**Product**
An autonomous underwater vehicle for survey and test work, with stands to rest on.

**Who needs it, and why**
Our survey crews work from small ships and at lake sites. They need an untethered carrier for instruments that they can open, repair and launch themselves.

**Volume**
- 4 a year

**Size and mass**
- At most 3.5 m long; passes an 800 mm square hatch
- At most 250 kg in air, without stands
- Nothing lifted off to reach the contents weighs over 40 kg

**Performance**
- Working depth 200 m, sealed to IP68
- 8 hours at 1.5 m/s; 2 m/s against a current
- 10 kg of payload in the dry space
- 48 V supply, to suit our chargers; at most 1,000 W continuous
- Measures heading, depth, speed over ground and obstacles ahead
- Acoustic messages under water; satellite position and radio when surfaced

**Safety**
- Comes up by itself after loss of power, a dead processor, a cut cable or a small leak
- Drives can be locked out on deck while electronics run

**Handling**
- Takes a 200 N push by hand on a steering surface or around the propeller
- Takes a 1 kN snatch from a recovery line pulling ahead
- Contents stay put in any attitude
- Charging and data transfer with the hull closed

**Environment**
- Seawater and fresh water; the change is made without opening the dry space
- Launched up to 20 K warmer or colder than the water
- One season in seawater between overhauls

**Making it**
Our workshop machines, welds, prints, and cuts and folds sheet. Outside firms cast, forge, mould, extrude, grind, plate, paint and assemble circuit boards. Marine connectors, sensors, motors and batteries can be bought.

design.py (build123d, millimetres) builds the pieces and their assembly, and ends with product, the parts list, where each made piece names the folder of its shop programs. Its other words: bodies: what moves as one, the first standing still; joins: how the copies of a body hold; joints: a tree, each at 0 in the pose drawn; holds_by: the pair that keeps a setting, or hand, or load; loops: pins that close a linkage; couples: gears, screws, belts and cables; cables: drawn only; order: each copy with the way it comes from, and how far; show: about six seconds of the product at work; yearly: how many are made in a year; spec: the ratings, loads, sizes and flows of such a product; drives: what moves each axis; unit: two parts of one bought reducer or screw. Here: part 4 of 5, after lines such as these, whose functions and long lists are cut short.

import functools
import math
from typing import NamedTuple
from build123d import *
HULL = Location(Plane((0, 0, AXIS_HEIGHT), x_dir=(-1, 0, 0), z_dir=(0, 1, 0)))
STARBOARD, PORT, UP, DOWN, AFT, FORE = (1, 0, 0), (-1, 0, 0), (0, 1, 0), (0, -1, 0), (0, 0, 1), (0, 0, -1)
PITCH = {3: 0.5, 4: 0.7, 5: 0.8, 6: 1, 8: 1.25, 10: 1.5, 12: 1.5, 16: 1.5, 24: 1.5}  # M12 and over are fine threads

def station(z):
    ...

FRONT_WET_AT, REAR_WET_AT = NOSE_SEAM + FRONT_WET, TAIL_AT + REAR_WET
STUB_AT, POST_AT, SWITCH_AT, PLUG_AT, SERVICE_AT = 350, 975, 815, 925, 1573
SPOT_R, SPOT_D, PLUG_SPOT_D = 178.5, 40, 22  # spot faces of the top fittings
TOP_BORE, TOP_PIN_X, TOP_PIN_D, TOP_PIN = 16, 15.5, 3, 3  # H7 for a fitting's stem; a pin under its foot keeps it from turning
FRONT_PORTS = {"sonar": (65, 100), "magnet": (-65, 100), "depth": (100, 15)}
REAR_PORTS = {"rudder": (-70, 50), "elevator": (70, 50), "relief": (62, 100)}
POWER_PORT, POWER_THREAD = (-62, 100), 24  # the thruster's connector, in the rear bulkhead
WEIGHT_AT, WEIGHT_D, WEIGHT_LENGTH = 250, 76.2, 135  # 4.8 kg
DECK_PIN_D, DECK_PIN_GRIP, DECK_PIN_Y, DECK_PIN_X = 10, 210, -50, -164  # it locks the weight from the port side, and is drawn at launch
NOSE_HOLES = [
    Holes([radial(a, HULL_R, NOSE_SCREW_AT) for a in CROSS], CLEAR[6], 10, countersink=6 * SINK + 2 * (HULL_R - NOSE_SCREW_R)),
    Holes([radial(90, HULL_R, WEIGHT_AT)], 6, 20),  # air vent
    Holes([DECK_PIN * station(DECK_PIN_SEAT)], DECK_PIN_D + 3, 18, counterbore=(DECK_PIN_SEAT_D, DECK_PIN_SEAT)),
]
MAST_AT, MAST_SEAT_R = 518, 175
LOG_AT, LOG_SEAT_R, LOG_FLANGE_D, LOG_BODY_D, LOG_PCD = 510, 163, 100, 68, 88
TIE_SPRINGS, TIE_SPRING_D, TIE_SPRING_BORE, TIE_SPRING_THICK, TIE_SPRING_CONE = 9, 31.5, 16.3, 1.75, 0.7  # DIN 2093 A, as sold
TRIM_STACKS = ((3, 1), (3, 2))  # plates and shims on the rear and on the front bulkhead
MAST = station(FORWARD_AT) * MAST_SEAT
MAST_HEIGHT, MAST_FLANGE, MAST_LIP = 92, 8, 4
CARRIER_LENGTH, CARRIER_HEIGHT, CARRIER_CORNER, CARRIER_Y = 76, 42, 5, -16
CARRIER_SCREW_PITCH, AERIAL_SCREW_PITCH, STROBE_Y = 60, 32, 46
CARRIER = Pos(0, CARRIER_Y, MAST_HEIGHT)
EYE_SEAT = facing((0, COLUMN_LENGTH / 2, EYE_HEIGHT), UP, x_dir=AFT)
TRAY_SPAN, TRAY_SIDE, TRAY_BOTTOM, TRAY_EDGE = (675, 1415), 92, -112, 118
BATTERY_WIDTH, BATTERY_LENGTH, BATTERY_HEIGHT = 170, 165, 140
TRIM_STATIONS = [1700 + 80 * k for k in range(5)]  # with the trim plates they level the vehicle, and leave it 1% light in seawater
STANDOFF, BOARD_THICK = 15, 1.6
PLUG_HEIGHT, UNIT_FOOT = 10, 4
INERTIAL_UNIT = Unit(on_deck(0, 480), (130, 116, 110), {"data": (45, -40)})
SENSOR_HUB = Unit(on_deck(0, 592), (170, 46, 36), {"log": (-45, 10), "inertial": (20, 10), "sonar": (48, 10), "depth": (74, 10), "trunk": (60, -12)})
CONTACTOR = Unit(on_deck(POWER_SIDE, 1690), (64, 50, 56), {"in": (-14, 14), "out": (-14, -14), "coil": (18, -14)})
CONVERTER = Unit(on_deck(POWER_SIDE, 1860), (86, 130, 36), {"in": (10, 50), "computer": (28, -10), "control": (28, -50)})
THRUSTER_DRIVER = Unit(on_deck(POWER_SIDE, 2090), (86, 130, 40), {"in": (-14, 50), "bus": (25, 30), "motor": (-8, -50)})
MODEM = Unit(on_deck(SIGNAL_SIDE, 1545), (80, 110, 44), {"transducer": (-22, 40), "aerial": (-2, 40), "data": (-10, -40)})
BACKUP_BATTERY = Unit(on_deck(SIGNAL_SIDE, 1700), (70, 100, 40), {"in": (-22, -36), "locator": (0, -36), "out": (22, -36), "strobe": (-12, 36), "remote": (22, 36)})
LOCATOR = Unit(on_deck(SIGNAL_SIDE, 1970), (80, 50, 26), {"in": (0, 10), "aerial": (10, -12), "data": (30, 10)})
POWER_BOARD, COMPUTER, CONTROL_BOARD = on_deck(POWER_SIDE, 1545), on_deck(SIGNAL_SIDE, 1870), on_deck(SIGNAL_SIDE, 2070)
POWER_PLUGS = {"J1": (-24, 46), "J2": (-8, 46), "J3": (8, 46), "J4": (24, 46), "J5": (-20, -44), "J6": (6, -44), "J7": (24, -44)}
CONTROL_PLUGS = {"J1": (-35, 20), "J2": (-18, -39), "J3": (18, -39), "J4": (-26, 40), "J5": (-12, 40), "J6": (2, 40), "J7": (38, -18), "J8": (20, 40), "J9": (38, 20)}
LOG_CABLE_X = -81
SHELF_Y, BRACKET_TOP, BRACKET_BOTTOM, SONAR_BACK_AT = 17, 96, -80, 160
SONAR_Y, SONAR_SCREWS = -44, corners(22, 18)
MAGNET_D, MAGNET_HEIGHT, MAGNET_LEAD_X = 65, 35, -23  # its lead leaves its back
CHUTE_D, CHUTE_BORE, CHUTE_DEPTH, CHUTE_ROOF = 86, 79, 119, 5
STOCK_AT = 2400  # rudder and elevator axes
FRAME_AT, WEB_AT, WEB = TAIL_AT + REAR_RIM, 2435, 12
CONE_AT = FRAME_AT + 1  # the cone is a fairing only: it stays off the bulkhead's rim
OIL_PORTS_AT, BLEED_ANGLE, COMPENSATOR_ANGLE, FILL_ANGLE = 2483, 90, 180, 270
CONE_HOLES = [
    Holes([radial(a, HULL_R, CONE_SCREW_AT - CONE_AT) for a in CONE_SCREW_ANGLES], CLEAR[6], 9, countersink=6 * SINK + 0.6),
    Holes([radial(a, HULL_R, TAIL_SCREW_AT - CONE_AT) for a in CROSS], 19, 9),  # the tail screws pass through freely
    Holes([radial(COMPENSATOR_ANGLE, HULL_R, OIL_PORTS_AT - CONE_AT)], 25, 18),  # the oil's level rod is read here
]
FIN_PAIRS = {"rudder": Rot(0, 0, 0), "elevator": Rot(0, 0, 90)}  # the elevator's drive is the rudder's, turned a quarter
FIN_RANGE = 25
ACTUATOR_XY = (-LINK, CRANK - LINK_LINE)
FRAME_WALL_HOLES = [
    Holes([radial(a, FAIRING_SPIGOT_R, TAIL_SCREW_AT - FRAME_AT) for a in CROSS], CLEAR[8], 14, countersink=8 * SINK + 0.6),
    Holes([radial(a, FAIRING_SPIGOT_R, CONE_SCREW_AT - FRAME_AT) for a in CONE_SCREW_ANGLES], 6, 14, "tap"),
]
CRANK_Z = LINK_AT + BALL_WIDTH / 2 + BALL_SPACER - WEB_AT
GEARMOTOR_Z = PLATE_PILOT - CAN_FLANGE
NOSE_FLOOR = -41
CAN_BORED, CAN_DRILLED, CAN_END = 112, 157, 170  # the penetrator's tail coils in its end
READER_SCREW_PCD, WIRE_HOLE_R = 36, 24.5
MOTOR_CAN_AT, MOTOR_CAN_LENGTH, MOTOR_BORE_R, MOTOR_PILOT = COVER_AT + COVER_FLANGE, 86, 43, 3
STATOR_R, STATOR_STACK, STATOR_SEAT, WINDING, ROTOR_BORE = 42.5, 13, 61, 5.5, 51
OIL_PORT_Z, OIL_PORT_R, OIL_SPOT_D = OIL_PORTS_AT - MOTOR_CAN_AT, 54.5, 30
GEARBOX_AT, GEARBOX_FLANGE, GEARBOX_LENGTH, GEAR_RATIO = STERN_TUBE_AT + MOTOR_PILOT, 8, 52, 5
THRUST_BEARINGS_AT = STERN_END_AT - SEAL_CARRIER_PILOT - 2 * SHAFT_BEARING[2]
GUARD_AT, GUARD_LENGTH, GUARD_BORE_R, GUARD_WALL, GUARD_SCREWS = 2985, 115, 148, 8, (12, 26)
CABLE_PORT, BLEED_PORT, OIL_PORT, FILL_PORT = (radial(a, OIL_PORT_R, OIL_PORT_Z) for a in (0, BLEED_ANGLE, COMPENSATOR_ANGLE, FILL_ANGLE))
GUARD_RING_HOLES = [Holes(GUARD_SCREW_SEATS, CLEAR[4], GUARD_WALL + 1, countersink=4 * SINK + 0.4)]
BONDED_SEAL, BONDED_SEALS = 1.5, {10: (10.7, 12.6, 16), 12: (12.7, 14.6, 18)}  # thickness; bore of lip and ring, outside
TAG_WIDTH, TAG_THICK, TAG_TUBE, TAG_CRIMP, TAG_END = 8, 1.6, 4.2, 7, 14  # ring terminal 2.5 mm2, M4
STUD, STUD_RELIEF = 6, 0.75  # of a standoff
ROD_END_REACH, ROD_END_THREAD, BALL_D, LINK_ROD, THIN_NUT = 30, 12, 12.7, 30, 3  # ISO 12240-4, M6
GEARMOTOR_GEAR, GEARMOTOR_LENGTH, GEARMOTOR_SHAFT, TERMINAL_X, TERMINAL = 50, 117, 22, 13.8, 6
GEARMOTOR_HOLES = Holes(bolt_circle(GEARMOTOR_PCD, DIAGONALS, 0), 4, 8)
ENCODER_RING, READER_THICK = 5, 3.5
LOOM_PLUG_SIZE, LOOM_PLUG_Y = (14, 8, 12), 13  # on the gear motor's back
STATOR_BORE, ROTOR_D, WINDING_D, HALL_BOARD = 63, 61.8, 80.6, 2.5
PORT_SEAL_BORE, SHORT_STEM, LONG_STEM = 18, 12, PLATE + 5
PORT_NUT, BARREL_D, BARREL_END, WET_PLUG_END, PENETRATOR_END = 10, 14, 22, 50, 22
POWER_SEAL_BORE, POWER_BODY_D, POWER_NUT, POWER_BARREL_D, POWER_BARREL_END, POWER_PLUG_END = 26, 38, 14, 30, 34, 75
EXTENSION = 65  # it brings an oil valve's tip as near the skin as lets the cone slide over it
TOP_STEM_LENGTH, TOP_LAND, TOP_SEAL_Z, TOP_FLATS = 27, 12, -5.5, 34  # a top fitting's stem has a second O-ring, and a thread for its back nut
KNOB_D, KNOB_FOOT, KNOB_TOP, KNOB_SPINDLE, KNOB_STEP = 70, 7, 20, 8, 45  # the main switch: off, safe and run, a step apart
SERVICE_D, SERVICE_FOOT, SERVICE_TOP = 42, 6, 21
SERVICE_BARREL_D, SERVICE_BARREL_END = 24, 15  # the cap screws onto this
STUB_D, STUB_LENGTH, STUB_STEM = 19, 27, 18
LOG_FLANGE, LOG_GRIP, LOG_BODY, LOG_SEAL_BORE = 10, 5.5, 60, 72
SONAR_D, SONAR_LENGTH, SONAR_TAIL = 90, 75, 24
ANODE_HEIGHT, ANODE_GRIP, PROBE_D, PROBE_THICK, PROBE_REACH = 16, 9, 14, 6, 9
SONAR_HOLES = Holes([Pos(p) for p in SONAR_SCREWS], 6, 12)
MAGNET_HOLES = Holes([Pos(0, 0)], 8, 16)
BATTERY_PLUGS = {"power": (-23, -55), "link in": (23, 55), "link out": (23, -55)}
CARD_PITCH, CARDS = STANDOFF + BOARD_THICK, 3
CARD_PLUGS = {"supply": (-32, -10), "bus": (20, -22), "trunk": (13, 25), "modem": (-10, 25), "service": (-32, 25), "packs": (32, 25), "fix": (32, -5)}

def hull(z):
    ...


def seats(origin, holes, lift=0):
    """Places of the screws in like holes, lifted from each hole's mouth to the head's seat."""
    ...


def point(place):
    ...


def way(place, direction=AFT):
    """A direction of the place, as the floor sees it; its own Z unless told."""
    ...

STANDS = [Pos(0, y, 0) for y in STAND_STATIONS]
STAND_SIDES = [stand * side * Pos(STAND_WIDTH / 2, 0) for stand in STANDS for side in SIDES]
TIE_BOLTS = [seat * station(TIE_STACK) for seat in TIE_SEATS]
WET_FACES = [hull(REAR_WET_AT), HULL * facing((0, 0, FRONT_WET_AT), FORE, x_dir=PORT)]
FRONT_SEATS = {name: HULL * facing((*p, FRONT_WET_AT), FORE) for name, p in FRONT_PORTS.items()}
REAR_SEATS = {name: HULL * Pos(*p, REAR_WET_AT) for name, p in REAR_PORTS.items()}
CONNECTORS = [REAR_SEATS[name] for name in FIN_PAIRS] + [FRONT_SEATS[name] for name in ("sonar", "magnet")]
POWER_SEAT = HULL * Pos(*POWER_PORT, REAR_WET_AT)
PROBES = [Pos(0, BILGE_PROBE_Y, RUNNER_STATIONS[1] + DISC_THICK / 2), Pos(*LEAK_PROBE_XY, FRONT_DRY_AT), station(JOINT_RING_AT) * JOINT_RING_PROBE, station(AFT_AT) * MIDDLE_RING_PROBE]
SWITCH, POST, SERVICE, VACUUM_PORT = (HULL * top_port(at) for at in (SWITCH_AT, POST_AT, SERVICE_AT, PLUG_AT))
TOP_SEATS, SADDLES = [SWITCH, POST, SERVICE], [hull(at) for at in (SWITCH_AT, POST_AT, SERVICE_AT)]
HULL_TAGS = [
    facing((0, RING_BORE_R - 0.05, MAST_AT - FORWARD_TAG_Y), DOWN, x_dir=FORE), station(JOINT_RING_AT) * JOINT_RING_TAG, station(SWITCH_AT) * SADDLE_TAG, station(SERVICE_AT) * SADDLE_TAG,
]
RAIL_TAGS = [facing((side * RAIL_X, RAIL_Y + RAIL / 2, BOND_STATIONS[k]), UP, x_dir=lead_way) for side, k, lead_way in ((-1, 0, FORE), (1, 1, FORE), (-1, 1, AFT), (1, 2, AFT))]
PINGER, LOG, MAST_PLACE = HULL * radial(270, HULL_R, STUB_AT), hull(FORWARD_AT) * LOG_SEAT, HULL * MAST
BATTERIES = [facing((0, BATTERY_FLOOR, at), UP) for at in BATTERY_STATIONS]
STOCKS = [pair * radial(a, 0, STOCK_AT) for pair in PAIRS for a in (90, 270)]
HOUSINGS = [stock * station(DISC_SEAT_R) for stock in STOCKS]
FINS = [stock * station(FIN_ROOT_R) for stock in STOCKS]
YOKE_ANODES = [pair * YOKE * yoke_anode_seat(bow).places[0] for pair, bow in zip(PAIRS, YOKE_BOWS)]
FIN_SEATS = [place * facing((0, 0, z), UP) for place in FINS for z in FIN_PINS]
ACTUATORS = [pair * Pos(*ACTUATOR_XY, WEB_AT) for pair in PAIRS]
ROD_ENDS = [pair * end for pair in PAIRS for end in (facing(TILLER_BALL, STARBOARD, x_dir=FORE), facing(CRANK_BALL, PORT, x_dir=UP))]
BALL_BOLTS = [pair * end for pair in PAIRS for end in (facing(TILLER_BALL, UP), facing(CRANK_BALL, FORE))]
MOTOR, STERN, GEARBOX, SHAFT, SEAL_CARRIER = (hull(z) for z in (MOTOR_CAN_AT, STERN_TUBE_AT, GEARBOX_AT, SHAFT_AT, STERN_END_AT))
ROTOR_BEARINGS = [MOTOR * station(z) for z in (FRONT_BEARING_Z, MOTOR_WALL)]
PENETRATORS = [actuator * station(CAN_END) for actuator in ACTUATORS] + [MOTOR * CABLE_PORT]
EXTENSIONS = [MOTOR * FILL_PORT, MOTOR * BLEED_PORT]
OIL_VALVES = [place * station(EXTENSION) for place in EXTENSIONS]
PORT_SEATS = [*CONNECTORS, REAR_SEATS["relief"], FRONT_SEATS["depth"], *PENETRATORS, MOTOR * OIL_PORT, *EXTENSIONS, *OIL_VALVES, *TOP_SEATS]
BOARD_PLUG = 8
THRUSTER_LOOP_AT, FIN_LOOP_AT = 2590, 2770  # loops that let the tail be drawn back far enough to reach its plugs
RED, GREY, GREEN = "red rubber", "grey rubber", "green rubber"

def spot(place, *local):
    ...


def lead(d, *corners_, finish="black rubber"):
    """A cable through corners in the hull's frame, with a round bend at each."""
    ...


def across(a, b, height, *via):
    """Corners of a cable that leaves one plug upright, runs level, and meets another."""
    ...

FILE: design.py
def to_port(a, xy, z, end, *via):
    """Corners of a cable from an upright plug to a port of a bulkhead."""
    return [a, (a[0], xy[1], a[2]), *[(x, xy[1], at) for x, at in via], (*xy, z), (*xy, end)]


def bonding_lead(hull_tag, rail_tag):
    """2.5 mm2, from a section's tag across to the rail, and along that; it parts at a bullet connector, reached from the section's open end."""
    start, turn = (spot(hull_tag, x, 0, TAG_TUBE / 2) for x in (TAG_END, TAG_END + 16))
    end = spot(rail_tag, TAG_END, 0, TAG_TUBE / 2)
    return lead(3.5, start, turn, (end[0], end[1], turn[2]), end, finish=GREEN)


def bay_lead(probe, down_at, height):
    """From the control board over the batteries, and down past an end of their tray to a probe in the bilge."""
    under_tray = probe[1] + 16
    return lead(2, *across(CONTROL["J7"], (0, under_tray, down_at), height, (0, 1900)), (0, under_tray, probe[2]), probe, finish=GREY)


def service_loop(place, start, end):
    """The tail of a penetrator: 250 long, so that it is plugged in while the can is off, and coils as the can goes on."""
    r, quarters, low, high = 17, 8, start[2] + 12, end[2] - 15
    turns = [(math.radians(135 + 90 * k), low + (high - low) * k / (quarters - 1)) for k in range(quarters)]
    through = [(start, AFT), *[((r * math.cos(a), r * math.sin(a), z), (-math.sin(a), math.cos(a), 0)) for a, z in turns], (end, AFT)]
    return {"d": 3, "finish": GREY, "through": [["hull", point(HULL * place * Pos(p)), way(HULL * place, w)] for p, w in through]}


def actuator_leads(name):
    place = FIN_PAIRS[name] * Pos(*ACTUATOR_XY, WEB_AT)
    tags, plug, turn = GEARMOTOR_Z + GEARMOTOR_LENGTH + TERMINAL, GEARMOTOR_Z + GEARMOTOR_LENGTH + LOOM_PLUG_SIZE[2], CAN_END + PENETRATOR_END + 25
    gland, port = spot(place, 0, 0, turn), REAR_PORTS[name]
    loop = [(*port, FIN_LOOP_AT), (0.7 * gland[0], 0.7 * gland[1], FIN_LOOP_AT)]
    encoder = ((LOOM_PLUG_Y + 2, plug), (LOOM_PLUG_Y + 2, plug + 6), (23, plug + 6), (23, 60), (WIRE_HOLE_R, 30), (WIRE_HOLE_R, -22), (19, -30), (19, NOSE_FLOOR + READER_THICK))
    return [
        lead(6, (*port, REAR_WET_AT + WET_PLUG_END), *loop, gland, spot(place, 0, 0, CAN_END + PENETRATOR_END)),
        service_loop(place, (0, LOOM_PLUG_Y - 2, plug), (0, 0, CAN_END - SHORT_STEM)),
        *[lead(1.5, *[spot(place, x * u, v, z) for u, v, z in ((5, LOOM_PLUG_Y, plug), (5, LOOM_PLUG_Y, plug + 5), (TERMINAL_X, 0, plug + 5), (TERMINAL_X, 0, tags))], finish=RED) for x in (-1, 1)],
        lead(1.2, *[spot(place, 0, r, z) for r, z in encoder], finish=GREY),
    ]


POWER = {name: spot(POWER_BOARD, *p, CARD_PITCH + BOARD_PLUG) for name, p in POWER_PLUGS.items()}
CONTROL = {name: spot(CONTROL_BOARD, *p, CARD_PITCH + BOARD_PLUG) for name, p in CONTROL_PLUGS.items()}
STACK = {name: spot(COMPUTER, *p, CARDS * CARD_PITCH + PLUG_HEIGHT) for name, p in CARD_PLUGS.items()}
PACKS = [{name: spot(place, *p, BATTERY_HEIGHT + PLUG_HEIGHT) for name, p in BATTERY_PLUGS.items()} for place in BATTERIES]
FRONT_STEM, REAR_STEM, TOP_STEM = FRONT_WET_AT + LONG_STEM, REAR_WET_AT - LONG_STEM, SPOT_R - TOP_STEM_LENGTH
FRONT_PLUG, MAGNET_Y, WINDING_END = FRONT_WET_AT - WET_PLUG_END, SHELF_Y - CHUTE_ROOF, MOTOR_CAN_AT + STATOR_SEAT - STATOR_STACK - WINDING - HALL_BOARD
PROBE_LEADS = [spot(place, 0, PROBE_D / 2, PROBE_THICK / 2) for place in PROBES]
HARNESS = [
    *[lead(6, *across(pack["power"], plug, 66, *[(plug[0], pack["power"][2] + 90)] * (plug[0] < pack["power"][0] - 1)), finish=RED) for pack, plug in zip(PACKS, POWER.values())],
    lead(3, *across((0, TOP_STEM, SWITCH_AT - 4), PACKS[0]["link in"], 80), finish=GREY),
    *[lead(3, *across(a["link out"], b["link in"], 54), finish=GREY) for a, b in zip(PACKS, PACKS[1:])],
    lead(3, *across(PACKS[-1]["link out"], STACK["packs"], 54, (PACKS[-1]["link out"][0], 1480), (STACK["packs"][0], 1600)), finish=GREY),
    lead(8, *across(POWER["J5"], CONTACTOR.plug("in"), 40), finish=RED),
    lead(8, *across(CONTACTOR.plug("out"), THRUSTER_DRIVER.plug("in"), 40), finish=RED),
    lead(5, *across(POWER["J6"], CONVERTER.plug("in"), 50), finish=RED),
    lead(6, POWER["J7"], (POWER["J7"][0], 60, POWER["J7"][2]), (0, 125, SERVICE_AT), (0, TOP_STEM, SERVICE_AT), finish=RED),
    lead(3, *across(STACK["service"], (5.5, TOP_STEM, SERVICE_AT), 110), finish=GREY),
    lead(4, *across(CONVERTER.plug("computer"), STACK["supply"], 24), finish=RED),
    lead(4, *across(CONVERTER.plug("control"), BACKUP_BATTERY.plug("in"), 16, (CONVERTER.plug("control")[0], 1780)), finish=RED),
    lead(4, *across(BACKUP_BATTERY.plug("out"), CONTROL["J1"], 36), finish=RED),
    lead(2, *across(BACKUP_BATTERY.plug("remote"), (4, TOP_STEM, SWITCH_AT + 3), 76, (BACKUP_BATTERY.plug("remote")[0], SWITCH_AT + 100)), finish=GREY),
    lead(9, *to_port(THRUSTER_DRIVER.plug("motor"), POWER_PORT, 2220, REAR_STEM)),
    lead(
        9, (*POWER_PORT, REAR_WET_AT + POWER_PLUG_END), (*POWER_PORT, THRUSTER_LOOP_AT), (78, POWER_PORT[1], THRUSTER_LOOP_AT),
        (110, 0, THRUSTER_LOOP_AT), (110, 0, OIL_PORTS_AT), (OIL_PORT_R + PENETRATOR_END, 0, OIL_PORTS_AT),
    ),
    # The penetrator's cores are plugged to the stator's leads through the can's open mouth, before rotor and cover go in; the plugs aren't drawn
    *[lead(2, (OIL_PORT_R - SHORT_STEM, y, OIL_PORTS_AT), (35.5, y, OIL_PORTS_AT), (35.5, y, WINDING_END)) for y in (-3.3, -1.1, 1.1, 3.3)],
    lead(5, *to_port(CONTROL["J2"], REAR_PORTS["rudder"], 2230, REAR_STEM)),
    lead(5, *to_port(CONTROL["J3"], REAR_PORTS["elevator"], 2200, REAR_STEM)),
    *actuator_leads("rudder"),
    *actuator_leads("elevator"),
    lead(3, *across(CONTROL["J4"], CONTACTOR.plug("coil"), 40), finish=GREY),
    lead(3, CONTROL["J5"], (CONTROL["J5"][0], 80, CONTROL["J5"][2]), (6, 80, 1900), (6, 80, 700), (*FRONT_PORTS["magnet"], 450), (*FRONT_PORTS["magnet"], FRONT_STEM), finish=GREY),
    lead(5, (*FRONT_PORTS["magnet"], FRONT_PLUG), (*FRONT_PORTS["magnet"], WEIGHT_AT), (MAGNET_LEAD_X, 60, WEIGHT_AT), (MAGNET_LEAD_X, MAGNET_Y, WEIGHT_AT)),
    lead(3, *across(CONTROL["J6"], (-4, TOP_STEM, SWITCH_AT + 3), 88, (CONTROL["J6"][0], SWITCH_AT + 100)), finish=GREY),
    lead(2, *across(CONTROL["J7"], (0, -100, 2220), -5, (CONTROL["J7"][0], 2200))[:-1], (0, -110, 2220), (0, -110, PROBE_LEADS[0][2]), PROBE_LEADS[0], finish=GREY),
    lead(2, *across(CONTROL["J7"], PROBE_LEADS[1], 72, (-12, 1900), (-12, 450)), finish=GREY),
    bay_lead(PROBE_LEADS[2], TRAY_SPAN[0] - 10, 62),
    bay_lead(PROBE_LEADS[3], TRAY_SPAN[1] + 8, 58),
    *[bonding_lead(*tags) for tags in zip(HULL_TAGS, RAIL_TAGS)],
    lead(3, *across(CONTROL["J8"], STACK["bus"], 24), finish=GREY),
    lead(3, *across(CONTROL["J9"], THRUSTER_DRIVER.plug("bus"), 16), finish=GREY),
    lead(6, *across(STACK["trunk"], SENSOR_HUB.plug("trunk"), 66), finish=GREY),
    lead(4, *across(STACK["modem"], MODEM.plug("data"), 30), finish=GREY),
    lead(4, *across(MODEM.plug("transducer"), (0, TOP_STEM, POST_AT), 96, (25, POST_AT + 100))),
    lead(3, *across(MODEM.plug("aerial"), (3, 200, MAST_AT + 3), 96, (45, MAST_AT + 70)), spot(MAST * CARRIER, 1.7, 0, -35), spot(MAST * CARRIER, 1.7, 0, CARRIER_HEIGHT)),
    lead(4, *across(SENSOR_HUB.plug("inertial"), INERTIAL_UNIT.plug("data"), 82), finish=GREY),
    lead(4, *across(SENSOR_HUB.plug("log"), (LOG_CABLE_X, -75, LOG_AT), 35, (LOG_CABLE_X, LOG_AT + 45)), (0, -75, LOG_AT), (0, LOG_BODY + PLUG_HEIGHT - LOG_SEAT_R, LOG_AT), finish=GREY),
    lead(3, *across(BACKUP_BATTERY.plug("locator"), LOCATOR.plug("in"), 44), finish=RED),
    lead(3, *across(LOCATOR.plug("data"), STACK["fix"], 22), finish=GREY),
    lead(3, *across(LOCATOR.plug("aerial"), (-3, 200, MAST_AT + 3), 91, (LOCATOR.plug("aerial")[0], MAST_AT + 70)), spot(MAST * CARRIER, -1.7, 0, -35), spot(MAST * CARRIER, -1.7, 0, CARRIER_HEIGHT)),
    lead(3, *across(BACKUP_BATTERY.plug("strobe"), (0, 200, MAST_AT - 4), 101, (BACKUP_BATTERY.plug("strobe")[0], MAST_AT + 70)), spot(MAST, 0, STROBE_Y, 55), spot(MAST, 0, STROBE_Y, MAST_HEIGHT - SHORT_STEM), finish=GREY),
    lead(3, *to_port(SENSOR_HUB.plug("depth"), FRONT_PORTS["depth"], 500, FRONT_STEM), finish=GREY),
    lead(4, *to_port(SENSOR_HUB.plug("sonar"), FRONT_PORTS["sonar"], 480, FRONT_STEM), finish=GREY),
    lead(6, (*FRONT_PORTS["sonar"], FRONT_PLUG), (*FRONT_PORTS["sonar"], 280), (FRONT_PORTS["sonar"][0], SONAR_Y, 202.5), (0, SONAR_Y, 202.5), (0, SONAR_Y, SONAR_BACK_AT + SONAR_TAIL)),
]

# ---------------------------------------------------------------- order of assembly


def copies(name, first, last=None):
    return [f"{name}-{k}" for k in range(first, (last or first) + 1)]


def share(name, count, k):
    """The copies that the k-th of several like groups takes, counting from 0."""
    return copies(name, k * count + 1, (k + 1) * count)


def put(names, place=None, direction=AFT, travel=60):
    """A step: the pieces come from the given direction of the place."""
    step = {"put": [names] if isinstance(names, str) else names}
    return step | {"from": way(place, direction), "travel": travel} if place else step


def each(name, places, travel=60, first=1):
    """One step for each copy, along the Z of its own place."""
    return [put(f"{name}-{k}", place, AFT, travel) for k, place in enumerate(places, first)]


def group(name, *steps_):
    return {"group": name, "steps": list(steps_)}


def bearing(name, k):
    return [f"{name} bearing inner-{k}", f"{name} bearing outer-{k}"]


def fitted(place, *names):
    """A port fitting on its O-ring."""
    seal = next(k for k, seat in enumerate(PORT_SEATS, 1) if seat.position == place.position)
    return [put(f"Port seal-{seal}", place), put(list(names), place)]


def connector(k):
    return [*fitted(CONNECTORS[k], f"Bulkhead connector-{k + 1}"), put(f"Wet plug-{k + 1}", CONNECTORS[k])]


def top_fitting_group(k, *names):
    return group(f"top fitting {k + 1}", put(list(names)), put(f"Stem seal-{k + 1}", TOP_SEATS[k], FORE))


def top_fitting_steps(k):
    return [*fitted(TOP_SEATS[k], f"@top fitting {k + 1}"), put(f"Saddle-{k + 1}", HULL, DOWN), put(f"Back nut-{k + 1}", HULL, DOWN)]


def bonding_steps(*numbers, direction):
    return [put([f"Bonding {part}-{k}" for k in numbers], HULL, direction) for part in ("tag", "screw")]

def probe_steps(k):
    return [put(f"{part}-{k}", HULL * PROBES[k - 1]) for part in ("Leak probe", "Probe screw")]


def tie_bolt_group(k):
    """Washer and springs go onto the bolt before its O-rings, which keep them there."""
    names = [*share("Disc spring", TIE_SPRINGS, k)[::-1], f"Tie washer-{k + 1}", *share("Tie seal", 2, k)[::-1]]
    return group(f"tie bolt {k + 1}", put(f"Tie bolt-{k + 1}"), *[put(name, HULL, AFT, 80) for name in names])


def trim_steps(k):
    plates, shims = (sum(counts) for counts in zip((0, 0), *TRIM_STACKS[:k]))
    stack = [f"Trim plate-{plates + j + 1}" for j in range(TRIM_STACKS[k][0])] + [f"Trim shim-{shims + j + 1}" for j in range(TRIM_STACKS[k][1])]
    return [put(names, WET_FACES[k], AFT, 80) for names in (share("Trim stud", 2, k), *stack, share("Trim washer", 2, k), share("Trim nut", 2, k))]


def stand_groups(k):
    stand, n = STANDS[k], k + 1
    sides = [step for j in (2 * k, 2 * k + 1) for step in (put(f"Stand leg-{j + 1}", STAND_SIDES[j], STARBOARD), put(f"Stand foot-{j + 1}", STAND_SIDES[j], STARBOARD))]
    return [
        group(f"weldment {n}", put(f"Stand beam-{n}"), *sides),
        group(
            f"stand {n}", put(f"@weldment {n}"), put(f"Stand post-{n}", stand, FORE, 260), put(share("Stand screw", 2, 2 * k), stand),
            put(f"Chock-{n}", stand), put(share("Stand screw", 2, 2 * k + 1), stand, FORE, 260), put(share("Leg cap", 2, k), stand), put(f"Chock liner-{n}", stand),
        ),
    ]


def actuator_groups(k):
    n, front = k + 1, functools.partial(put, place=HULL, direction=FORE, travel=100)
    return [
        group(
            f"actuator nose {n}", put(f"Actuator nose-{n}"), *[front(seal) for seal in share("Output seal", 2, k)], front(f"Output bush-{n}"),
            put(f"Encoder reader-{n}", HULL), put(share("Reader screw", 2, k), HULL),
        ),
        group(f"actuator can {n}", put(f"Actuator can-{n}"), *fitted(PENETRATORS[k], f"Penetrator-{n}")),
        group(
            f"actuator {n}", put(f"Actuator plate-{n}"), front(f"Grommet-{n}"), put([f"Fin gearbox-{n}", f"Fin motor-{n}", f"Fin motor shaft-{n}"], HULL), front(share("Fin motor screw", 4, k)),
            front(f"Output shaft-{n}"), front(f"Encoder ring-{n}"), front(f"Actuator seal-{2 * k + 1}"), front(f"@actuator nose {n}"),
            put(f"Loom plug-{n}", HULL), put(f"Actuator seal-{2 * k + 2}", HULL, AFT, 150), put(f"@actuator can {n}", HULL, AFT, 150), front(share("Can screw", 4, k)), front(f"Crank-{n}"),
            put(f"Crank pin-{n}", ACTUATORS[k], STARBOARD), front(share("Stop screw", 2, k)),
        ),
        group(
            f"link {n}", put(f"Link rod-{n}"),
            *[put(names, ROD_ENDS[j - 1]) for j in (2 * k + 1, 2 * k + 2) for names in (f"Link nut-{j}", [f"Rod end-{j}", f"Rod end ball-{j}"])],
        ),
    ]


def linkage_steps(k):
    return [
        put(share("Ball spacer", 2, k), HULL, FORE, 100), put(f"@link {k + 1}", HULL, FORE, 100),
        *[put(f"Rod end {part}-{2 * k + 1}", BALL_BOLTS[2 * k], AFT, 40) for part in ("washer", "screw")],
        *[put(f"Rod end {part}-{2 * k + 2}", HULL, FORE, 100) for part in ("washer", "screw")],
    ]


ORDER = [
    *[step for k in range(len(STANDS)) for step in stand_groups(k)],
    group("rotor", put("Rotor shaft-1"), put("Thruster rotor-1", HULL, FORE), put(bearing("Rotor", 1), HULL, FORE), put(bearing("Rotor", 2), HULL)),
    group(
        "shaft", put("Propeller shaft-1"), put(bearing("Shaft", 2), HULL, AFT, 160), put(bearing("Shaft", 3), HULL, AFT, 160), put("Circlip-1", HULL, AFT, 160),
    ),
    group("seal carrier", put("Seal carrier-1"), put("Lip seal-1", HULL, FORE), put("Lip seal-2", HULL)),
    group(
        "stern", put("Stern tube-1"), put("@shaft", HULL, AFT, 420), put(bearing("Shaft", 1), HULL, FORE, 90), put("Shaft key-1", HULL, UP, 10) | {"path": [way(HULL, (0, 10, 0)), way(HULL, (0, 10, -70))]},
        put("Stern seal-1", HULL, AFT, 130), put("@seal carrier", HULL, AFT, 130), put(copies("Seal carrier screw", 1, 4), HULL, AFT, 130),
    ),
    group(
        "thruster", put("Motor can-1"), put("Thruster stator-1", HULL, FORE, 90), *fitted(PENETRATORS[2], "Penetrator-3"),
        put("@rotor", HULL, FORE, 130), put("Motor seal-1", HULL, FORE), put("Motor cover-1", HULL, FORE),
        put(copies("Cover screw", 1, 4), HULL, FORE), put("Rotor key-1", HULL, UP, 70), put(["Gearbox case-1", "Gearbox input-1", "Gearbox output-1"], HULL),
        put(copies("Gearbox screw", 1, 4), HULL, AFT, 80), put("Motor seal-2", HULL, AFT, 80), put("@stern", HULL, AFT, 80), put(copies("Stern screw", 1, 6), HULL, AFT, 560),
        *fitted(MOTOR * OIL_PORT, "Oil compensator-1"), *fitted(EXTENSIONS[0], "Port extension-1"), *fitted(EXTENSIONS[1], "Port extension-2"),
        *fitted(OIL_VALVES[0], "Fill valve-1"), *fitted(OIL_VALVES[1], "Bleed valve-1"),
    ),
    *actuator_groups(0),
    *actuator_groups(1),
    *[group(f"housing {k + 1}", put(f"Stock housing-{k + 1}"), put(f"Stock bush-{2 * k + 1}", place), put(f"Stock bush-{2 * k + 2}", place, FORE)) for k, place in enumerate(HOUSINGS)],
    *[group(f"{name} yoke", put(f"{name.capitalize()} yoke-1"), put(f"Yoke anode-{k}", seat), put(f"Yoke anode screw-{k}", seat)) for k, (name, seat) in enumerate(zip(FIN_PAIRS, YOKE_ANODES), 1)],
    group(
        "tail", put("Tail frame-1"), put("@thruster", HULL), put(copies("Thruster screw", 1, 4), HULL, FORE, 150), put("Anode-3", HULL, FORE, 150), put("Anode screw-3", HULL, FORE, 150),
        put("@actuator 1", HULL, FORE, 320), put("@actuator 2", HULL, FORE, 320), put(copies("Actuator screw", 1, 8), HULL, FORE, 150), put("Tail cone-1", HULL, AFT, 800),
        *each("Cone screw", seats(hull(CONE_AT), CONE_HOLES[0])),
        *[step for k, place in enumerate(HOUSINGS) for step in (put(f"@housing {k + 1}", place), put(share("Housing screw", 4, k), place))],
        put("@elevator yoke", HULL, FORE, 150), put("@rudder yoke", HULL, FORE, 150), *each("Fin stock", STOCKS, 120), put(copies("Yoke screw", 1, 8), HULL, FORE, 120),
        *linkage_steps(0), *linkage_steps(1),
        put(copies("Strut", 1, 4), HULL, AFT, 110), put(copies("Strut screw", 1, 4), HULL, AFT, 110), put("Guard ring-1", HULL, AFT, 110),
        *each("Guard screw", seats(hull(GUARD_AT), GUARD_RING_HOLES[0])), put("Shaft key-2", HULL, UP, 10) | {"path": [way(HULL, (0, 10, 0)), way(HULL, (0, 10, 90))]},
        put("Propeller-1", HULL, AFT, 100), put("Spinner-1", HULL), put("Anode-4", HULL), put("Spinner washer-1", HULL), put("Spinner screw-1", HULL),
    ),
    group(
        "mast", put("Mast base-1"), put("Aerial carrier-1", MAST_PLACE), put(copies("Carrier screw", 1, 2), MAST_PLACE), put("Aerial-1", MAST_PLACE), put(copies("Aerial screw", 1, 2), MAST_PLACE),
        put("Strobe-1", MAST_PLACE, AFT, 90), put("Mast cap seal-1", MAST_PLACE, AFT, 90), put("Mast cap-1", MAST_PLACE, AFT, 90),
        *[{"put": share("Mast cap screw", 3, k), "path": [way(MAST_PLACE, (0, 0, -20)), way(MAST_PLACE, (x, 0, -20))]} for k, x in enumerate((-40, 40))],
        put("Eye bolt-1", MAST_PLACE * EYE_SEAT),
    ),
    group(
        "nose gear", put("Nose bracket-1"), put("Sonar-1", HULL, FORE), put(copies("Sonar screw", 1, 4), HULL, AFT, 240),
        put("Weight chute-1", HULL, DOWN, 120), put("Holding magnet-1", HULL, DOWN, 160), put("Magnet screw-1", HULL, UP, 120),
    ),
    *[group(f"strap {k}", put(f"Battery strap-{k}"), put(f"Strap pad-{k}", HULL, DOWN, 100)) for k in range(1, 5)],
    group(
        "chassis", put("Lower rail-1"), put(copies("Chassis disc", 1, 2), HULL, STARBOARD), put(["Disc screw-1", "Disc screw-5"], HULL, PORT),
        put("Lower rail-2", HULL, STARBOARD), put(["Disc screw-2", "Disc screw-6"], HULL, STARBOARD),
        put(copies("Runner", 1, 2), HULL, DOWN), put(["Runner screw-1", "Runner screw-3"], HULL, PORT), put(["Runner screw-2", "Runner screw-4"], HULL, STARBOARD),
        *probe_steps(1),
        *[put(names, HULL, UP, 280) for names in (
            "Forward deck-1", "Aft deck-1", copies("Deck screw", 1, 12), "Battery tray-1", copies("Battery", 1, 4), *[f"@strap {k}" for k in range(1, 5)], copies("Strap screw", 1, 8),
            copies("Standoff", 1, 12), ["Power board-1", "Control board-1", "Computer card-1"], copies("Standoff", 13, 16), "Computer card-2", copies("Standoff", 17, 20), "Computer card-3", copies("Board screw", 1, 12),
            ["Inertial unit-1", "Sensor hub-1", "Contactor-1", "Converter-1", "Thruster driver-1", "Modem-1", "Backup battery-1", "Locator-1"], copies("Unit screw", 1, 32),
        )],
        put("Upper rail-1", HULL, STARBOARD), put(["Disc screw-3", "Disc screw-7"], HULL, STARBOARD), put("Upper rail-2", HULL, PORT), put(["Disc screw-4", "Disc screw-8"], HULL, PORT),
        *bonding_steps(5, 6, 7, 8, direction=UP),
        put(copies("Trim weight", 1, len(TRIM_STATIONS)), HULL, DOWN), put(copies("Trim screw", 1, 2 * len(TRIM_STATIONS)), HULL, DOWN),
    ),
    group(
        "bow", put("Front bulkhead-1"), *connector(2), *connector(3), *fitted(FRONT_SEATS["depth"], "Depth sensor-1"), *probe_steps(2),
        put("Anode-2", HULL, FORE, 90), put("Anode screw-2", HULL, FORE, 90), put("Pinger-1", PINGER), put("Hull seal-11", HULL), put("Hull seal-12", HULL), put("Hull dowel-1", HULL),
    ),
    *[tie_bolt_group(k) for k in range(len(TIE_BOLTS))],
    group("log", put("Doppler log-1"), put("Log seal-1", LOG, FORE, 80), put("Log body seal-1", LOG, FORE, 80)),
    group("middle ring", put("Middle ring-1"), *[put(f"Hull seal-{k}", HULL) for k in (3, 4)], *[put(f"Hull seal-{k}", HULL, FORE) for k in (5, 6)], *probe_steps(4)),
    group(
        "joint ring", put("Joint ring-1"), *[put(name, HULL) for name in ("Hull seal-7", "Hull seal-8", "Hull dowel-3")], *[put(f"Hull seal-{k}", HULL, FORE) for k in (9, 10)],
        *probe_steps(3), *bonding_steps(2, direction=AFT),
    ),
    top_fitting_group(0, "Main switch-1", "Switch knob-1"),
    top_fitting_group(1, "Transducer stem-1", "Transducer head-1"),
    top_fitting_group(2, "Service socket-1", "Service cap-1"),
    group("aft tube", put("Aft tube-1"), *top_fitting_steps(2), *bonding_steps(4, direction=DOWN)),
    group("main tube", put("Main tube-1"), put("Hull dowel-4", HULL), *top_fitting_steps(1), *top_fitting_steps(0), *bonding_steps(3, direction=DOWN)),
    group("forward tube", put("Forward tube-1"), put("Hull dowel-2", HULL), *bonding_steps(1, direction=DOWN)),
    group(
        "vehicle", put("Rear bulkhead-1"), *[put(name, POWER_SEAT, AFT, 80) for name in ("Power seal-1", "Power connector-1", "Power plug-1")], *connector(0), *connector(1),
        *fitted(REAR_SEATS["relief"], "Relief valve-1"), put("Anode-1", HULL), put("Anode screw-1", HULL),
        put("Hull seal-1", HULL, FORE), put("Hull seal-2", HULL, FORE), put("Hull dowel-5", HULL, FORE), put("@chassis", HULL, FORE),
        put(copies("Rail seal ring", 1, 4) + copies("Rail seal lip", 1, 4), HULL, AFT, 100), put(copies("Rail screw", 1, 4), HULL, AFT, 120),
        *[put(name, HULL, FORE, 2000) for name in ("@aft tube", "@middle ring", "@main tube", "@joint ring", "@forward tube", "@bow")],
        *[put(f"@tie bolt {k + 1}", HULL, FORE, 120) for k in range(len(TIE_BOLTS))],
        put("@log", LOG, AFT, 100), put(copies("Log screw", 1, 4), LOG), put("Mast foot seal-1", MAST_PLACE), put("@mast", MAST_PLACE), put(copies("Mast screw", 1, 4), MAST_PLACE, AFT, 200),
        put(["Plug seal ring-1", "Plug seal lip-1"], VACUUM_PORT), put("Vacuum plug-1", VACUUM_PORT),
        *trim_steps(0), *trim_steps(1), put("@nose gear", HULL, FORE, 100), put(copies("Bracket screw", 1, 4), HULL, FORE, 300),
        put("Nose shell-1", HULL, FORE, 300), *each("Nose screw", seats(HULL, NOSE_HOLES[0])), put("Drop weight-1", HULL, DOWN, 180), put(["Deck pin-1", "Deck pin ring-1"], HULL, PORT, DECK_PIN_GRIP + 25),
        put("@tail", HULL, AFT, 100), *each("Tail screw", seats(hull(FRAME_AT), FRAME_WALL_HOLES[0])), *each("Fin", FINS, 80), *each("Fin pin", FIN_SEATS),
    ),
    put(["@stand 1"]),
    put(["@stand 2"], STANDS[1]),
    put(["@stand 3"], STANDS[2]),
    put("@vehicle", HULL, UP, 300),
]

# ---------------------------------------------------------------- product

ALLOY, SHEET_ALLOY, STAINLESS, MILD = "aluminium 6061-T6", "aluminium 5052-H32", "stainless steel 316", "mild steel S235"
YELLOW, BLUE, ANODISED = "#f5df12 paint", "#6c9cb8 paint", "aluminium"
MADE = [
    ("HDPE", "#f5df12 plastic", ["Nose shell", "Tail cone"]),
    (ALLOY, YELLOW, ["Front bulkhead", "Forward tube", "Joint ring", "Main tube", "Aft tube", "Rear bulkhead", "Seal carrier", "Strut", "Guard ring"]),
    (ALLOY, ANODISED, ["Middle ring", "Lower rail", "Upper rail", "Mast base", "Weight chute", "Tail frame", "Rudder yoke", "Elevator yoke"]),
    (ALLOY, "aluminium", ["Saddle"]),
    (ALLOY, "#55565a anodised aluminium", ["Actuator nose", "Actuator plate", "Actuator can", "Motor cover", "Motor can", "Stern tube", "Propeller", "Spinner"]),
    (ALLOY, "#9a9ca2 anodised aluminium", ["Stock housing"]),
    (SHEET_ALLOY, ANODISED, ["Forward deck", "Aft deck", "Battery tray", "Battery strap", "Nose bracket"]),
    (STAINLESS, "stainless steel", ["Fin stock", "Crank", "Output shaft", "Rotor shaft", "Propeller shaft", "Tie bolt"]),
    (MILD, "zinc steel", ["Trim weight", "Trim plate", "Trim shim"]),
    (MILD, YELLOW, ["Drop weight"]),
    (MILD, BLUE, ["Stand leg", "Stand foot", "Stand beam"]),
    ("acetal (POM)", "white plastic", ["Chassis disc", "Runner", "Aerial carrier"]),
    ("PC", "clear", ["Mast cap"]),
    ("ASA", "#9a9ca2 plastic", ["Fin"]),
    ("foam", "black foam", ["Strap pad"]),
    ("rubber", "#2c3f96 rubber", ["Chock liner"]),
    ("pine", "pine", ["Stand post", "Chock", "Leg cap"]),
    ("FR4", "green", ["Power board", "Control board"]),
]
# Screws are A4 stainless. Those in metal that have no lock washer or nut go in with threadlocker (the anodes' go in bare), which no join names
FASTENERS = {
    "ISO4762 M3x6": ["Board screw"], "ISO4762 M3x8": ["Reader screw"], "ISO4762 M3x16": ["Mast cap screw"],
    "ISO4762 M4x8": ["Unit screw", "Bonding screw"], "ISO4762 M4x12": ["Probe screw", "Log screw"], "ISO4762 M4x16": ["Carrier screw", "Fin motor screw"],
    "ISO4762 M4x20": ["Can screw"], "ISO4762 M4x25": ["Aerial screw"], "ISO4762 M4x35": ["Strut screw"],
    "ISO4762 M5x16": ["Mast screw", "Deck screw", "Strap screw", "Housing screw", "Yoke screw", "Yoke anode screw", "Cover screw"], "ISO4762 M5x20": ["Gearbox screw", "Stern screw"],
    "ISO4762 M5x30": ["Actuator screw"], "ISO4762 M5x35": ["Disc screw", "Runner screw", "Seal carrier screw"], "ISO4762 M5x50": ["Trim screw"],
    "ISO4762 M6x8": ["Stop screw"], "ISO4762 M6x16": ["Bracket screw", "Sonar screw"], "ISO4762 M6x20": ["Anode screw", "Thruster screw"], "ISO4762 M6x25": ["Rod end screw"], "ISO4762 M6x30": ["Spinner screw"],
    "ISO4762 M8x20": ["Magnet screw"], "ISO4762 M10x45": ["Rail screw"],
    "ISO10642 M4x16": ["Guard screw"], "ISO10642 M6x16": ["Nose screw", "Cone screw"], "ISO10642 M8x25": ["Tail screw"],
    "ISO4035 M6": ["Link nut"], "ISO4035 M16x1.5": ["Back nut"], "ROD M6x30": ["Link rod"], "WOOD 5x35": ["Stand screw"], "ISO2338 4x50": ["Hull dowel"],
    "ROD M8x70": ["Trim stud"], "ISO7089 M8": ["Trim washer"], "ISO7040 M8": ["Trim nut"],
}
BEARINGS = {"BEARING 6002": ["Rotor bearing inner", "Rotor bearing outer"], "BEARING 6004": ["Shaft bearing inner", "Shaft bearing outer"]}
O_RINGS = {
    "ORING 330x5.33": ["Hull seal"], "ORING 12x2": ["Output seal"], "ORING 13x2": ["Tie seal", "Stem seal"], "ORING 18x2": ["Port seal"], "ORING 26x2": ["Power seal"],
    "ORING 42x2": ["Stern seal"], "ORING 58x2": ["Actuator seal"], "ORING 65x2": ["Log body seal"], "ORING 72x2": ["Log seal"], "ORING 86x2": ["Motor seal"],
}


def bought(name, material, finish, grams, *threads):
    return {"bought": name, "material": material, "finish": finish, "grams": grams} | ({"threads": list(threads)} if threads else {})


def thread(male, d, start, end, xy=(0, 0), pitch=None):
    return {"male": male, "d": d, "pitch": pitch or PITCH[d], "from": [*xy, start], "to": [*xy, end]}


def tapped(holes):
    return [thread(False, holes.d, 0, -holes.depth, point(place)[:2]) for place in holes.places]


def stem(length, d=16):
    return thread(True, d, 0, -length)


GEARMOTOR = "planetary gear motor 42 mm, 150 to 1, 24 V 1.4 A, 30 rpm, 5 N m, keyed shaft"
THRUSTER_MOTOR = "frameless brushless motor 85 x 13, bore 51, 48 V, 1.4 N m at 4500 rpm, 17 A, Hall sensors"
THRUSTER_GEARBOX = "planetary gearbox 60 mm, 5 to 1, 15 N m, keyed hollow input and output"
ENCODER = "absolute magnetic ring encoder 44 mm, bore 15, 12 bit, 5 V"
ROD_END = "female rod end M6, right-hand, bore 6, stainless"
TRANSDUCER = "acoustic modem transducer 25 kHz, 300 m, pinned M16 stem"
MAIN_SWITCH = "through-hull rotary switch, 3 positions with detents, 3 poles, 60 V 2 A, 300 m, pinned M16 stem"
DETENT_PIN = "detent pin 10 x 210 with ring, stainless"
SERVICE_PORT = "charging and data socket 60 V 15 A, with a blank pressure cap, pinned M16 stem"
RAIL_SEAL, PLUG_SEAL = "bonded seal M10, 10.7 x 16 x 1.5, nitrile, stainless", "bonded seal M12, 12.7 x 18 x 1.5, nitrile, stainless"
BRIGHT, BLACK, BOXED = "stainless steel", "black plastic", "aluminium case with electronics"
TOP_THREAD = thread(True, TOP_BORE, -TOP_LAND, -TOP_STEM_LENGTH)
POWER_CONTACTS = "keyed, 3 contacts of 600 V 50 A and 5 of 5 A"
OIL_VALVE = bought("self-closing quick coupling nipple for oil, 300 m, M16 stem", STAINLESS, BRIGHT, 65, stem(SHORT_STEM))
SPRING_PIN = bought("slotted spring pin ISO 8752 4 x 24, heavy duty, stainless", "stainless spring steel", BRIGHT, 1.4)
WEDGE_WASHER = bought("wedge-lock washer pair M6, 6.5 x 10.8 x 2.2, stainless A4", STAINLESS, BRIGHT, 1)
BOUGHT = {
    "Rail seal ring": bought(RAIL_SEAL, STAINLESS, BRIGHT, 0.9),
    "Rail seal lip": bought(RAIL_SEAL, "rubber NBR", "black rubber", 0.07),
    "Plug seal ring": bought(PLUG_SEAL, STAINLESS, BRIGHT, 1),
    "Plug seal lip": bought(PLUG_SEAL, "rubber NBR", "black rubber", 0.08),
    "Disc spring": bought("disc spring DIN 2093 A, 31.5 x 16.3 x 1.75, 3870 N, stainless", "stainless spring steel", BRIGHT, 7.84),
    "Tie washer": bought("large washer ISO7093 M16, 50 x 3, stainless A4", STAINLESS, BRIGHT, 41.6),
    "Deck pin": bought(DETENT_PIN, STAINLESS, BRIGHT, 144),
    "Deck pin ring": bought(DETENT_PIN, STAINLESS, BRIGHT, 2),
    "Vacuum plug": bought("screw plug DIN908 M12x1.5, stainless A4, hexagon socket 6", STAINLESS, BRIGHT, 13.4, thread(True, 12, -BONDED_SEAL, -12)),
    "Bonding tag": bought("bare ring terminal 2.5 mm2, M4", "copper, tinned", "tin", 1.2),
    "Fin pin": SPRING_PIN,
    "Crank pin": SPRING_PIN,
    "Rod end washer": WEDGE_WASHER,
    "Spinner washer": WEDGE_WASHER,
    "Mast foot seal": bought("O-ring 93 x 2 NBR, laid in a track", "rubber NBR", "black rubber", 1.1),
    "Mast cap seal": bought("O-ring 111 x 2 NBR, laid in a track", "rubber NBR", "black rubber", 1.3),
    "Eye bolt": bought("eye bolt DIN580 M8, 140 kg, stainless A4", STAINLESS, BRIGHT, 47, stem(13, 8)),
    "Standoff": bought("male-female hexagon standoff M3 x 15 + 6, 5.5 across flats, brass", "brass", "brass", 3.3, thread(True, 3, -STUD_RELIEF, -STUD), thread(False, 3, STANDOFF, STANDOFF - STUD)),
    "Stock bush": bought("flanged plain bush 16 x 18 x 12, flange 24, acetal", "acetal (POM)", "dark grey plastic", 1.2),
    "Output bush": bought("flanged plain bush 12 x 14 x 9, flange 20, acetal, E10 once pressed in", "acetal (POM)", "dark grey plastic", 0.76),
    "Grommet": bought("flanged cable grommet 4.5 x 2.8 x 10, nitrile", "rubber NBR", "black rubber", 0.15),
    "Rod end": bought(ROD_END, STAINLESS, BRIGHT, 19.6, thread(False, 6, -ROD_END_REACH, ROD_END_THREAD - ROD_END_REACH)),
    "Rod end ball": bought(ROD_END, STAINLESS, BRIGHT, 5.4),
    "Ball spacer": bought("round spacer M6 x 5, bore 6.2, outside 8, stainless", STAINLESS, BRIGHT, 0.8),
    "Rotor key": bought("parallel key DIN6885 A 4 x 4 x 16, steel C45", "steel C45", "bright steel", 1.9),
    "Shaft key": bought("parallel key DIN6885 A 5 x 5 x 20, stainless A4", STAINLESS, BRIGHT, 3.7),
    "Circlip": bought("shaft circlip DIN 471 20 x 1.2, groove 19 x 1.3", "spring steel", "blackened spring steel", 1.3) | {"flexible": True},
    "Lip seal": bought("rotary shaft seal 19 x 35 x 7, type A, nbr, stainless spring", "rubber NBR", "black rubber", 10),
    "Fin gearbox": bought(GEARMOTOR, "steel and zinc", "steel", 350, *tapped(GEARMOTOR_HOLES)),
    "Fin motor": bought(GEARMOTOR, "zinc steel", "grey zinc steel", 340),
    "Fin motor shaft": bought(GEARMOTOR, "steel C45", "steel", 12.2),
    "Loom plug": bought("keyed wire-to-wire plug and socket, 6 ways, 3 A", "PA6", "white plastic", 2),
    "Encoder ring": bought(ENCODER, "magnetised steel", "blackened steel", 10),
    "Encoder reader": bought(ENCODER, "FR4", "green", 9),
    "Thruster stator": bought(THRUSTER_MOTOR, "laminated silicon steel and copper", "copper", 336),
    "Thruster rotor": bought(THRUSTER_MOTOR, "steel ring with neodymium magnets", "nickel", 120),
    "Gearbox case": bought(THRUSTER_GEARBOX, "steel", "blackened steel", 700),
    "Gearbox input": bought(THRUSTER_GEARBOX, "steel", "steel", 90),
    "Gearbox output": bought(THRUSTER_GEARBOX, "steel", "steel", 260),
    "Oil compensator": bought("spring-loaded diaphragm oil compensator 100 ml, 0.3 bar, with level rod and relief, M16 stem", "acetal (POM)", BLACK, 260, stem(SHORT_STEM)),
    "Port extension": bought("hexagon port extension M16x1.5, male and female, 65 long, bore 8, stainless", STAINLESS, BRIGHT, 170, stem(SHORT_STEM), thread(False, 16, EXTENSION, EXTENSION - SHORT_STEM - 3)),
    "Fill valve": OIL_VALVE,
    "Bleed valve": OIL_VALVE,
    "Penetrator": bought("potted cable penetrator M16, 300 m", STAINLESS, BRIGHT, 55, stem(SHORT_STEM)),
    "Bulkhead connector": bought("underwater bulkhead connector M16, keyed, 8 ways, 60 V 5 A", STAINLESS, BRIGHT, 80, stem(LONG_STEM), thread(True, BARREL_D, PORT_NUT + 2, BARREL_END, pitch=1)),
    "Wet plug": bought("underwater cable plug with locking sleeve, keyed, 8 ways, 60 V 5 A", "polyurethane and brass", BLACK, 25, thread(False, BARREL_D, PORT_NUT + 2, BARREL_END, pitch=1)),
    "Power connector": bought(f"underwater bulkhead power connector M24, {POWER_CONTACTS}", STAINLESS, BRIGHT, 250, stem(LONG_STEM, POWER_THREAD), thread(True, POWER_BARREL_D, POWER_NUT + 2, POWER_BARREL_END, pitch=1.5)),
    "Power plug": bought(f"underwater cable plug with locking sleeve, {POWER_CONTACTS}", "polyurethane and brass", BLACK, 95, thread(False, POWER_BARREL_D, POWER_NUT + 2, POWER_BARREL_END, pitch=1.5)),
    "Relief valve": bought("pressure relief valve 0.7 bar, 300 m, M16 stem", STAINLESS, BRIGHT, 85, stem(LONG_STEM)),
    "Depth sensor": bought("pressure sensor 30 bar, 24 V, M16 stem", STAINLESS, BRIGHT, 110, stem(LONG_STEM)),
    "Anode": bought("zinc disc anode 50 x 16, with a stainless insert", "zinc", "zinc", 190),
    "Yoke anode": bought("zinc disc anode 30 x 11, with a stainless insert", "zinc", "zinc", 40),
    "Leak probe": bought("leak probe 14 x 6, two electrodes", "acetal (POM)", "white plastic", 2),
    "Transducer stem": bought(TRANSDUCER, STAINLESS, BRIGHT, 145, TOP_THREAD),
    "Transducer head": bought(TRANSDUCER, "polyurethane", BLACK, 150),
    "Main switch": bought(MAIN_SWITCH, STAINLESS, BRIGHT, 80, TOP_THREAD),
    "Switch knob": bought(MAIN_SWITCH, "acetal (POM)", BLACK, 70),
    "Service socket": bought(SERVICE_PORT, STAINLESS, BRIGHT, 90, TOP_THREAD, thread(True, SERVICE_BARREL_D, SERVICE_FOOT, SERVICE_BARREL_END, pitch=1.5)),
    "Service cap": bought(SERVICE_PORT, "acetal (POM)", BLACK, 20, thread(False, SERVICE_BARREL_D, SERVICE_FOOT, SERVICE_BARREL_END, pitch=1.5)),
    "Pinger": bought("self-contained acoustic locator pinger 30 kHz, started by water, M12 stem", "polyurethane and brass", BLACK, 30, stem(STUB_STEM, 12)),
    "Strobe": bought("LED strobe 24 V 2 W, M12 stem", "PC", "white plastic", 25, stem(SHORT_STEM, 12)),
    "Aerial": bought("combined satellite, GPS and 2.4 GHz aerial, 100 x 26 x 20", "ABS", "dark grey plastic", 80),
    "Doppler log": bought("Doppler velocity log, four beams, 1 MHz, 24 V 4 W, 300 m", "acetal (POM)", BLACK, 650),
    "Sonar": bought("forward-looking sonar 675 kHz, 24 V 5 W, 300 m", "polyurethane", BLACK, 800, *tapped(SONAR_HOLES)),
    "Holding magnet": bought("potted DC holding magnet (electromagnet) 65 x 35, 24 V 8 W continuous, 900 N, lets go without current", "steel and copper", "nickel", 750, *tapped(MAGNET_HOLES)),
    "Battery": bought("lithium-ion battery module 48 V 1 kWh, with protection board, fuse, thermistor, remote output switch and RS-485", "lithium-ion cells in an ABS case", "#27406e plastic", 7400),
    "Backup battery": bought("DC UPS 24 V 5 A, with NiMH battery 2 Ah, charger, changeover, fuse and remote off", "NiMH cells in an ABS case", "#27406e plastic", 720),
    "Inertial unit": bought("fibre-optic inertial navigation unit, 24 V 12 W", BOXED, "#b04a1c paint", 2600),
    "Sensor hub": bought("sensor hub, Ethernet and serial, 24 V 3 W", BOXED, "black paint", 330),
    "Contactor": bought("sealed contactor 60 V 50 A, coil 24 V 2 W", "PA6-GF30", BLACK, 280),
    "Converter": bought("DC converter 48 V to 24 V, 240 W", BOXED, "aluminium", 620),
    "Thruster driver": bought("brushless motor driver 48 V, limited to 25 A, Hall inputs, RS-485", BOXED, "black paint", 560),
    "Modem": bought("acoustic and radio modem, 24 V 8 W", BOXED, "aluminium", 420),
    "Locator": bought("GPS receiver and Iridium satellite modem, one aerial port, serial, reports its position by itself, 24 V 1 W", BOXED, "aluminium", 180),
    "Computer card": bought("PC/104 card of the navigation computer, 24 V 5 W", "FR4", "green", 110),
}

PAIR_PARTS = {"Fin stock": 2, "Fin": 2, "Fin pin": 4, "Yoke screw": 4, "Yoke anode": 1, "Yoke anode screw": 1}
CRANK_PARTS = ["Crank", "Crank pin", "Output shaft", "Encoder ring", "Fin motor shaft"]
BALL_PARTS = ["Rod end ball", "Ball spacer", "Rod end washer", "Rod end screw"]
FIN_TORQUE, PROPELLER_TORQUE, PROPELLER_RPM = 8, 6.6, 900  # 5 N m through the levers, 1.4 N m through the gearbox, less their losses


def fin_bodies(k, name):
    return {
        name: [f"{name.capitalize()} yoke-1", *[copy for part, count in PAIR_PARTS.items() for copy in share(part, count, k)], *[f"{part}-{2 * k + 1}" for part in BALL_PARTS]],
        f"{name} crank": [*[f"{part}-{k + 1}" for part in CRANK_PARTS], *[f"{part}-{2 * k + 2}" for part in BALL_PARTS]],
        f"{name} link": [f"Link rod-{k + 1}", *share("Rod end", 2, k), *share("Link nut", 2, k)],
    }


def fin_joints(k, name):
    return [
        {"name": name, "type": "hinge", "on": "hull", "moves": name, "at": point(hull(STOCK_AT)), "axis": way(STOCKS[2 * k]), "range": [-FIN_RANGE, FIN_RANGE]},
        {"name": f"{name} crank", "type": "hinge", "on": "hull", "moves": f"{name} crank", "at": point(ACTUATORS[k] * station(CRANK_Z)), "axis": way(HULL)},
        {"name": f"{name} link", "type": "ball", "on": f"{name} crank", "moves": f"{name} link", "at": point(BALL_BOLTS[2 * k + 1]), "axis": way(HULL)},
    ]


def pairs(a, b, how, count, each_of=1):
    """Joins of the copies of a to those of b, each_of to one."""
    return [[f"{a}-{k + 1}", f"{b}-{k // each_of + 1}", how] for k in range(count)]


product = {
    "name": "Autonomous underwater vehicle on its stands",
    "yearly": 4,
    "pieces": {
        **{name: {"folder": name.lower().replace(" ", "_"), "material": material, "finish": finish} for material, finish, names in MADE for name in names},
        **{name: {"bought": standard, "material": STAINLESS, "finish": BRIGHT} for standard, names in FASTENERS.items() for name in names},
        **{name: {"bought": standard} for standard, names in BEARINGS.items() for name in names},
        **{name: {"bought": standard, "material": "rubber NBR", "finish": "black rubber"} for standard, names in O_RINGS.items() for name in names},
        **BOUGHT,
    },
    "bodies": {
        "hull": ["Main tube-1"],
        **fin_bodies(0, "rudder"),
        **fin_bodies(1, "elevator"),
        "propeller": ["Propeller-1", "Spinner-1", "Anode-4", "Spinner washer-1", "Spinner screw-1", "Propeller shaft-1", "Circlip-1", "Gearbox output-1", *copies("Shaft key", 1, 2), *copies("Shaft bearing inner", 1, 3)],
        "rotor": ["Rotor shaft-1", "Thruster rotor-1", "Rotor key-1", "Gearbox input-1", *copies("Rotor bearing inner", 1, 2)],
        "switch knob": ["Switch knob-1"],
    },
    "joins": [
        *[[f"Hull dowel-{k}", f"{ring}-1", "press"] for k, ring in enumerate(("Front bulkhead", "Forward tube", "Joint ring", "Main tube", "Rear bulkhead"), 1)],
        *[[seal, f"{ring}-1", "press"] for ring, first, last in (("Rear bulkhead", 1, 2), ("Middle ring", 3, 6), ("Joint ring", 7, 10), ("Front bulkhead", 11, 12)) for seal in copies("Hull seal", first, last)],
        ["Drop weight-1", "Holding magnet-1", "magnet"],
        ["Deck pin-1", "Weight chute-1", "snap"],
        *pairs("Stock bush", "Stock housing", "press", 8, 2),
        *pairs("Fin pin", "Fin stock", "press", 8, 2),
        *pairs("Output bush", "Actuator nose", "press", 2),
        *pairs("Grommet", "Actuator plate", "press", 2),
        *pairs("Crank pin", "Crank", "press", 2),
        *pairs("Encoder ring", "Output shaft", "glue", 2),
        *pairs("Loom plug", "Fin motor", "glue", 2),
        ["Thruster stator-1", "Motor can-1", "glue"],
        ["Thruster rotor-1", "Rotor shaft-1", "glue"],
        *pairs("Rotor bearing inner", "Rotor shaft", "press", 2, 2),
        *pairs("Shaft bearing inner", "Propeller shaft", "press", 3, 3),
        ["Shaft bearing outer-1", "Stern tube-1", "glue"],
        *pairs("Lip seal", "Seal carrier", "press", 2, 2),
        *pairs("Stand leg", "Stand beam", "weld", 6, 2),
        *pairs("Stand foot", "Stand leg", "weld", 6),
        *pairs("Leg cap", "Stand leg", "glue", 6),
        *pairs("Chock liner", "Chock", "glue", 3),
        *pairs("Strap pad", "Battery strap", "glue", 4),
        ["Joint ring-1", "Chock liner-1", "rests"],
        ["Aft tube-1", "Chock liner-2", "rests"],
        ["Aft tube-1", "Chock liner-3", "rests"],
    ],
    "joints": [
        *fin_joints(0, "rudder"),
        *fin_joints(1, "elevator"),
        {"name": "propeller", "type": "hinge", "on": "hull", "moves": "propeller", "at": point(hull(THRUST_BEARINGS_AT)), "axis": way(HULL)},
        {"name": "rotor", "type": "hinge", "on": "hull", "moves": "rotor", "at": point(ROTOR_BEARINGS[1]), "axis": way(HULL)},
        {"name": "main switch", "type": "hinge", "on": "hull", "moves": "switch knob", "at": point(SWITCH), "axis": way(SWITCH, FORE), "range": [0, 2 * KNOB_STEP], "holds_by": ["Main switch-1", "Switch knob-1"]},
    ],
    "loops": [{"type": "ball", "between": [f"{name} link", name], "at": point(BALL_BOLTS[2 * k]), "axis": way(BALL_BOLTS[2 * k])} for k, name in enumerate(FIN_PAIRS)],
    "couples": [{"follows": "rotor", "drive": "propeller", "ratio": GEAR_RATIO, "between": ["Gearbox input-1", "Gearbox output-1"], "unit": True}],
    "drives": [
        *[{"joint": name, "by": [f"Fin gearbox-{k}", f"Fin motor shaft-{k}"], "rated": FIN_TORQUE, "peak": 10, "speed": 60, "brake": False} for k, name in enumerate(FIN_PAIRS, 1)],
        {"joint": "propeller", "by": ["Thruster stator-1", "Thruster rotor-1"], "rated": PROPELLER_TORQUE, "peak": 9.5, "speed": 6 * PROPELLER_RPM, "brake": False},
    ],
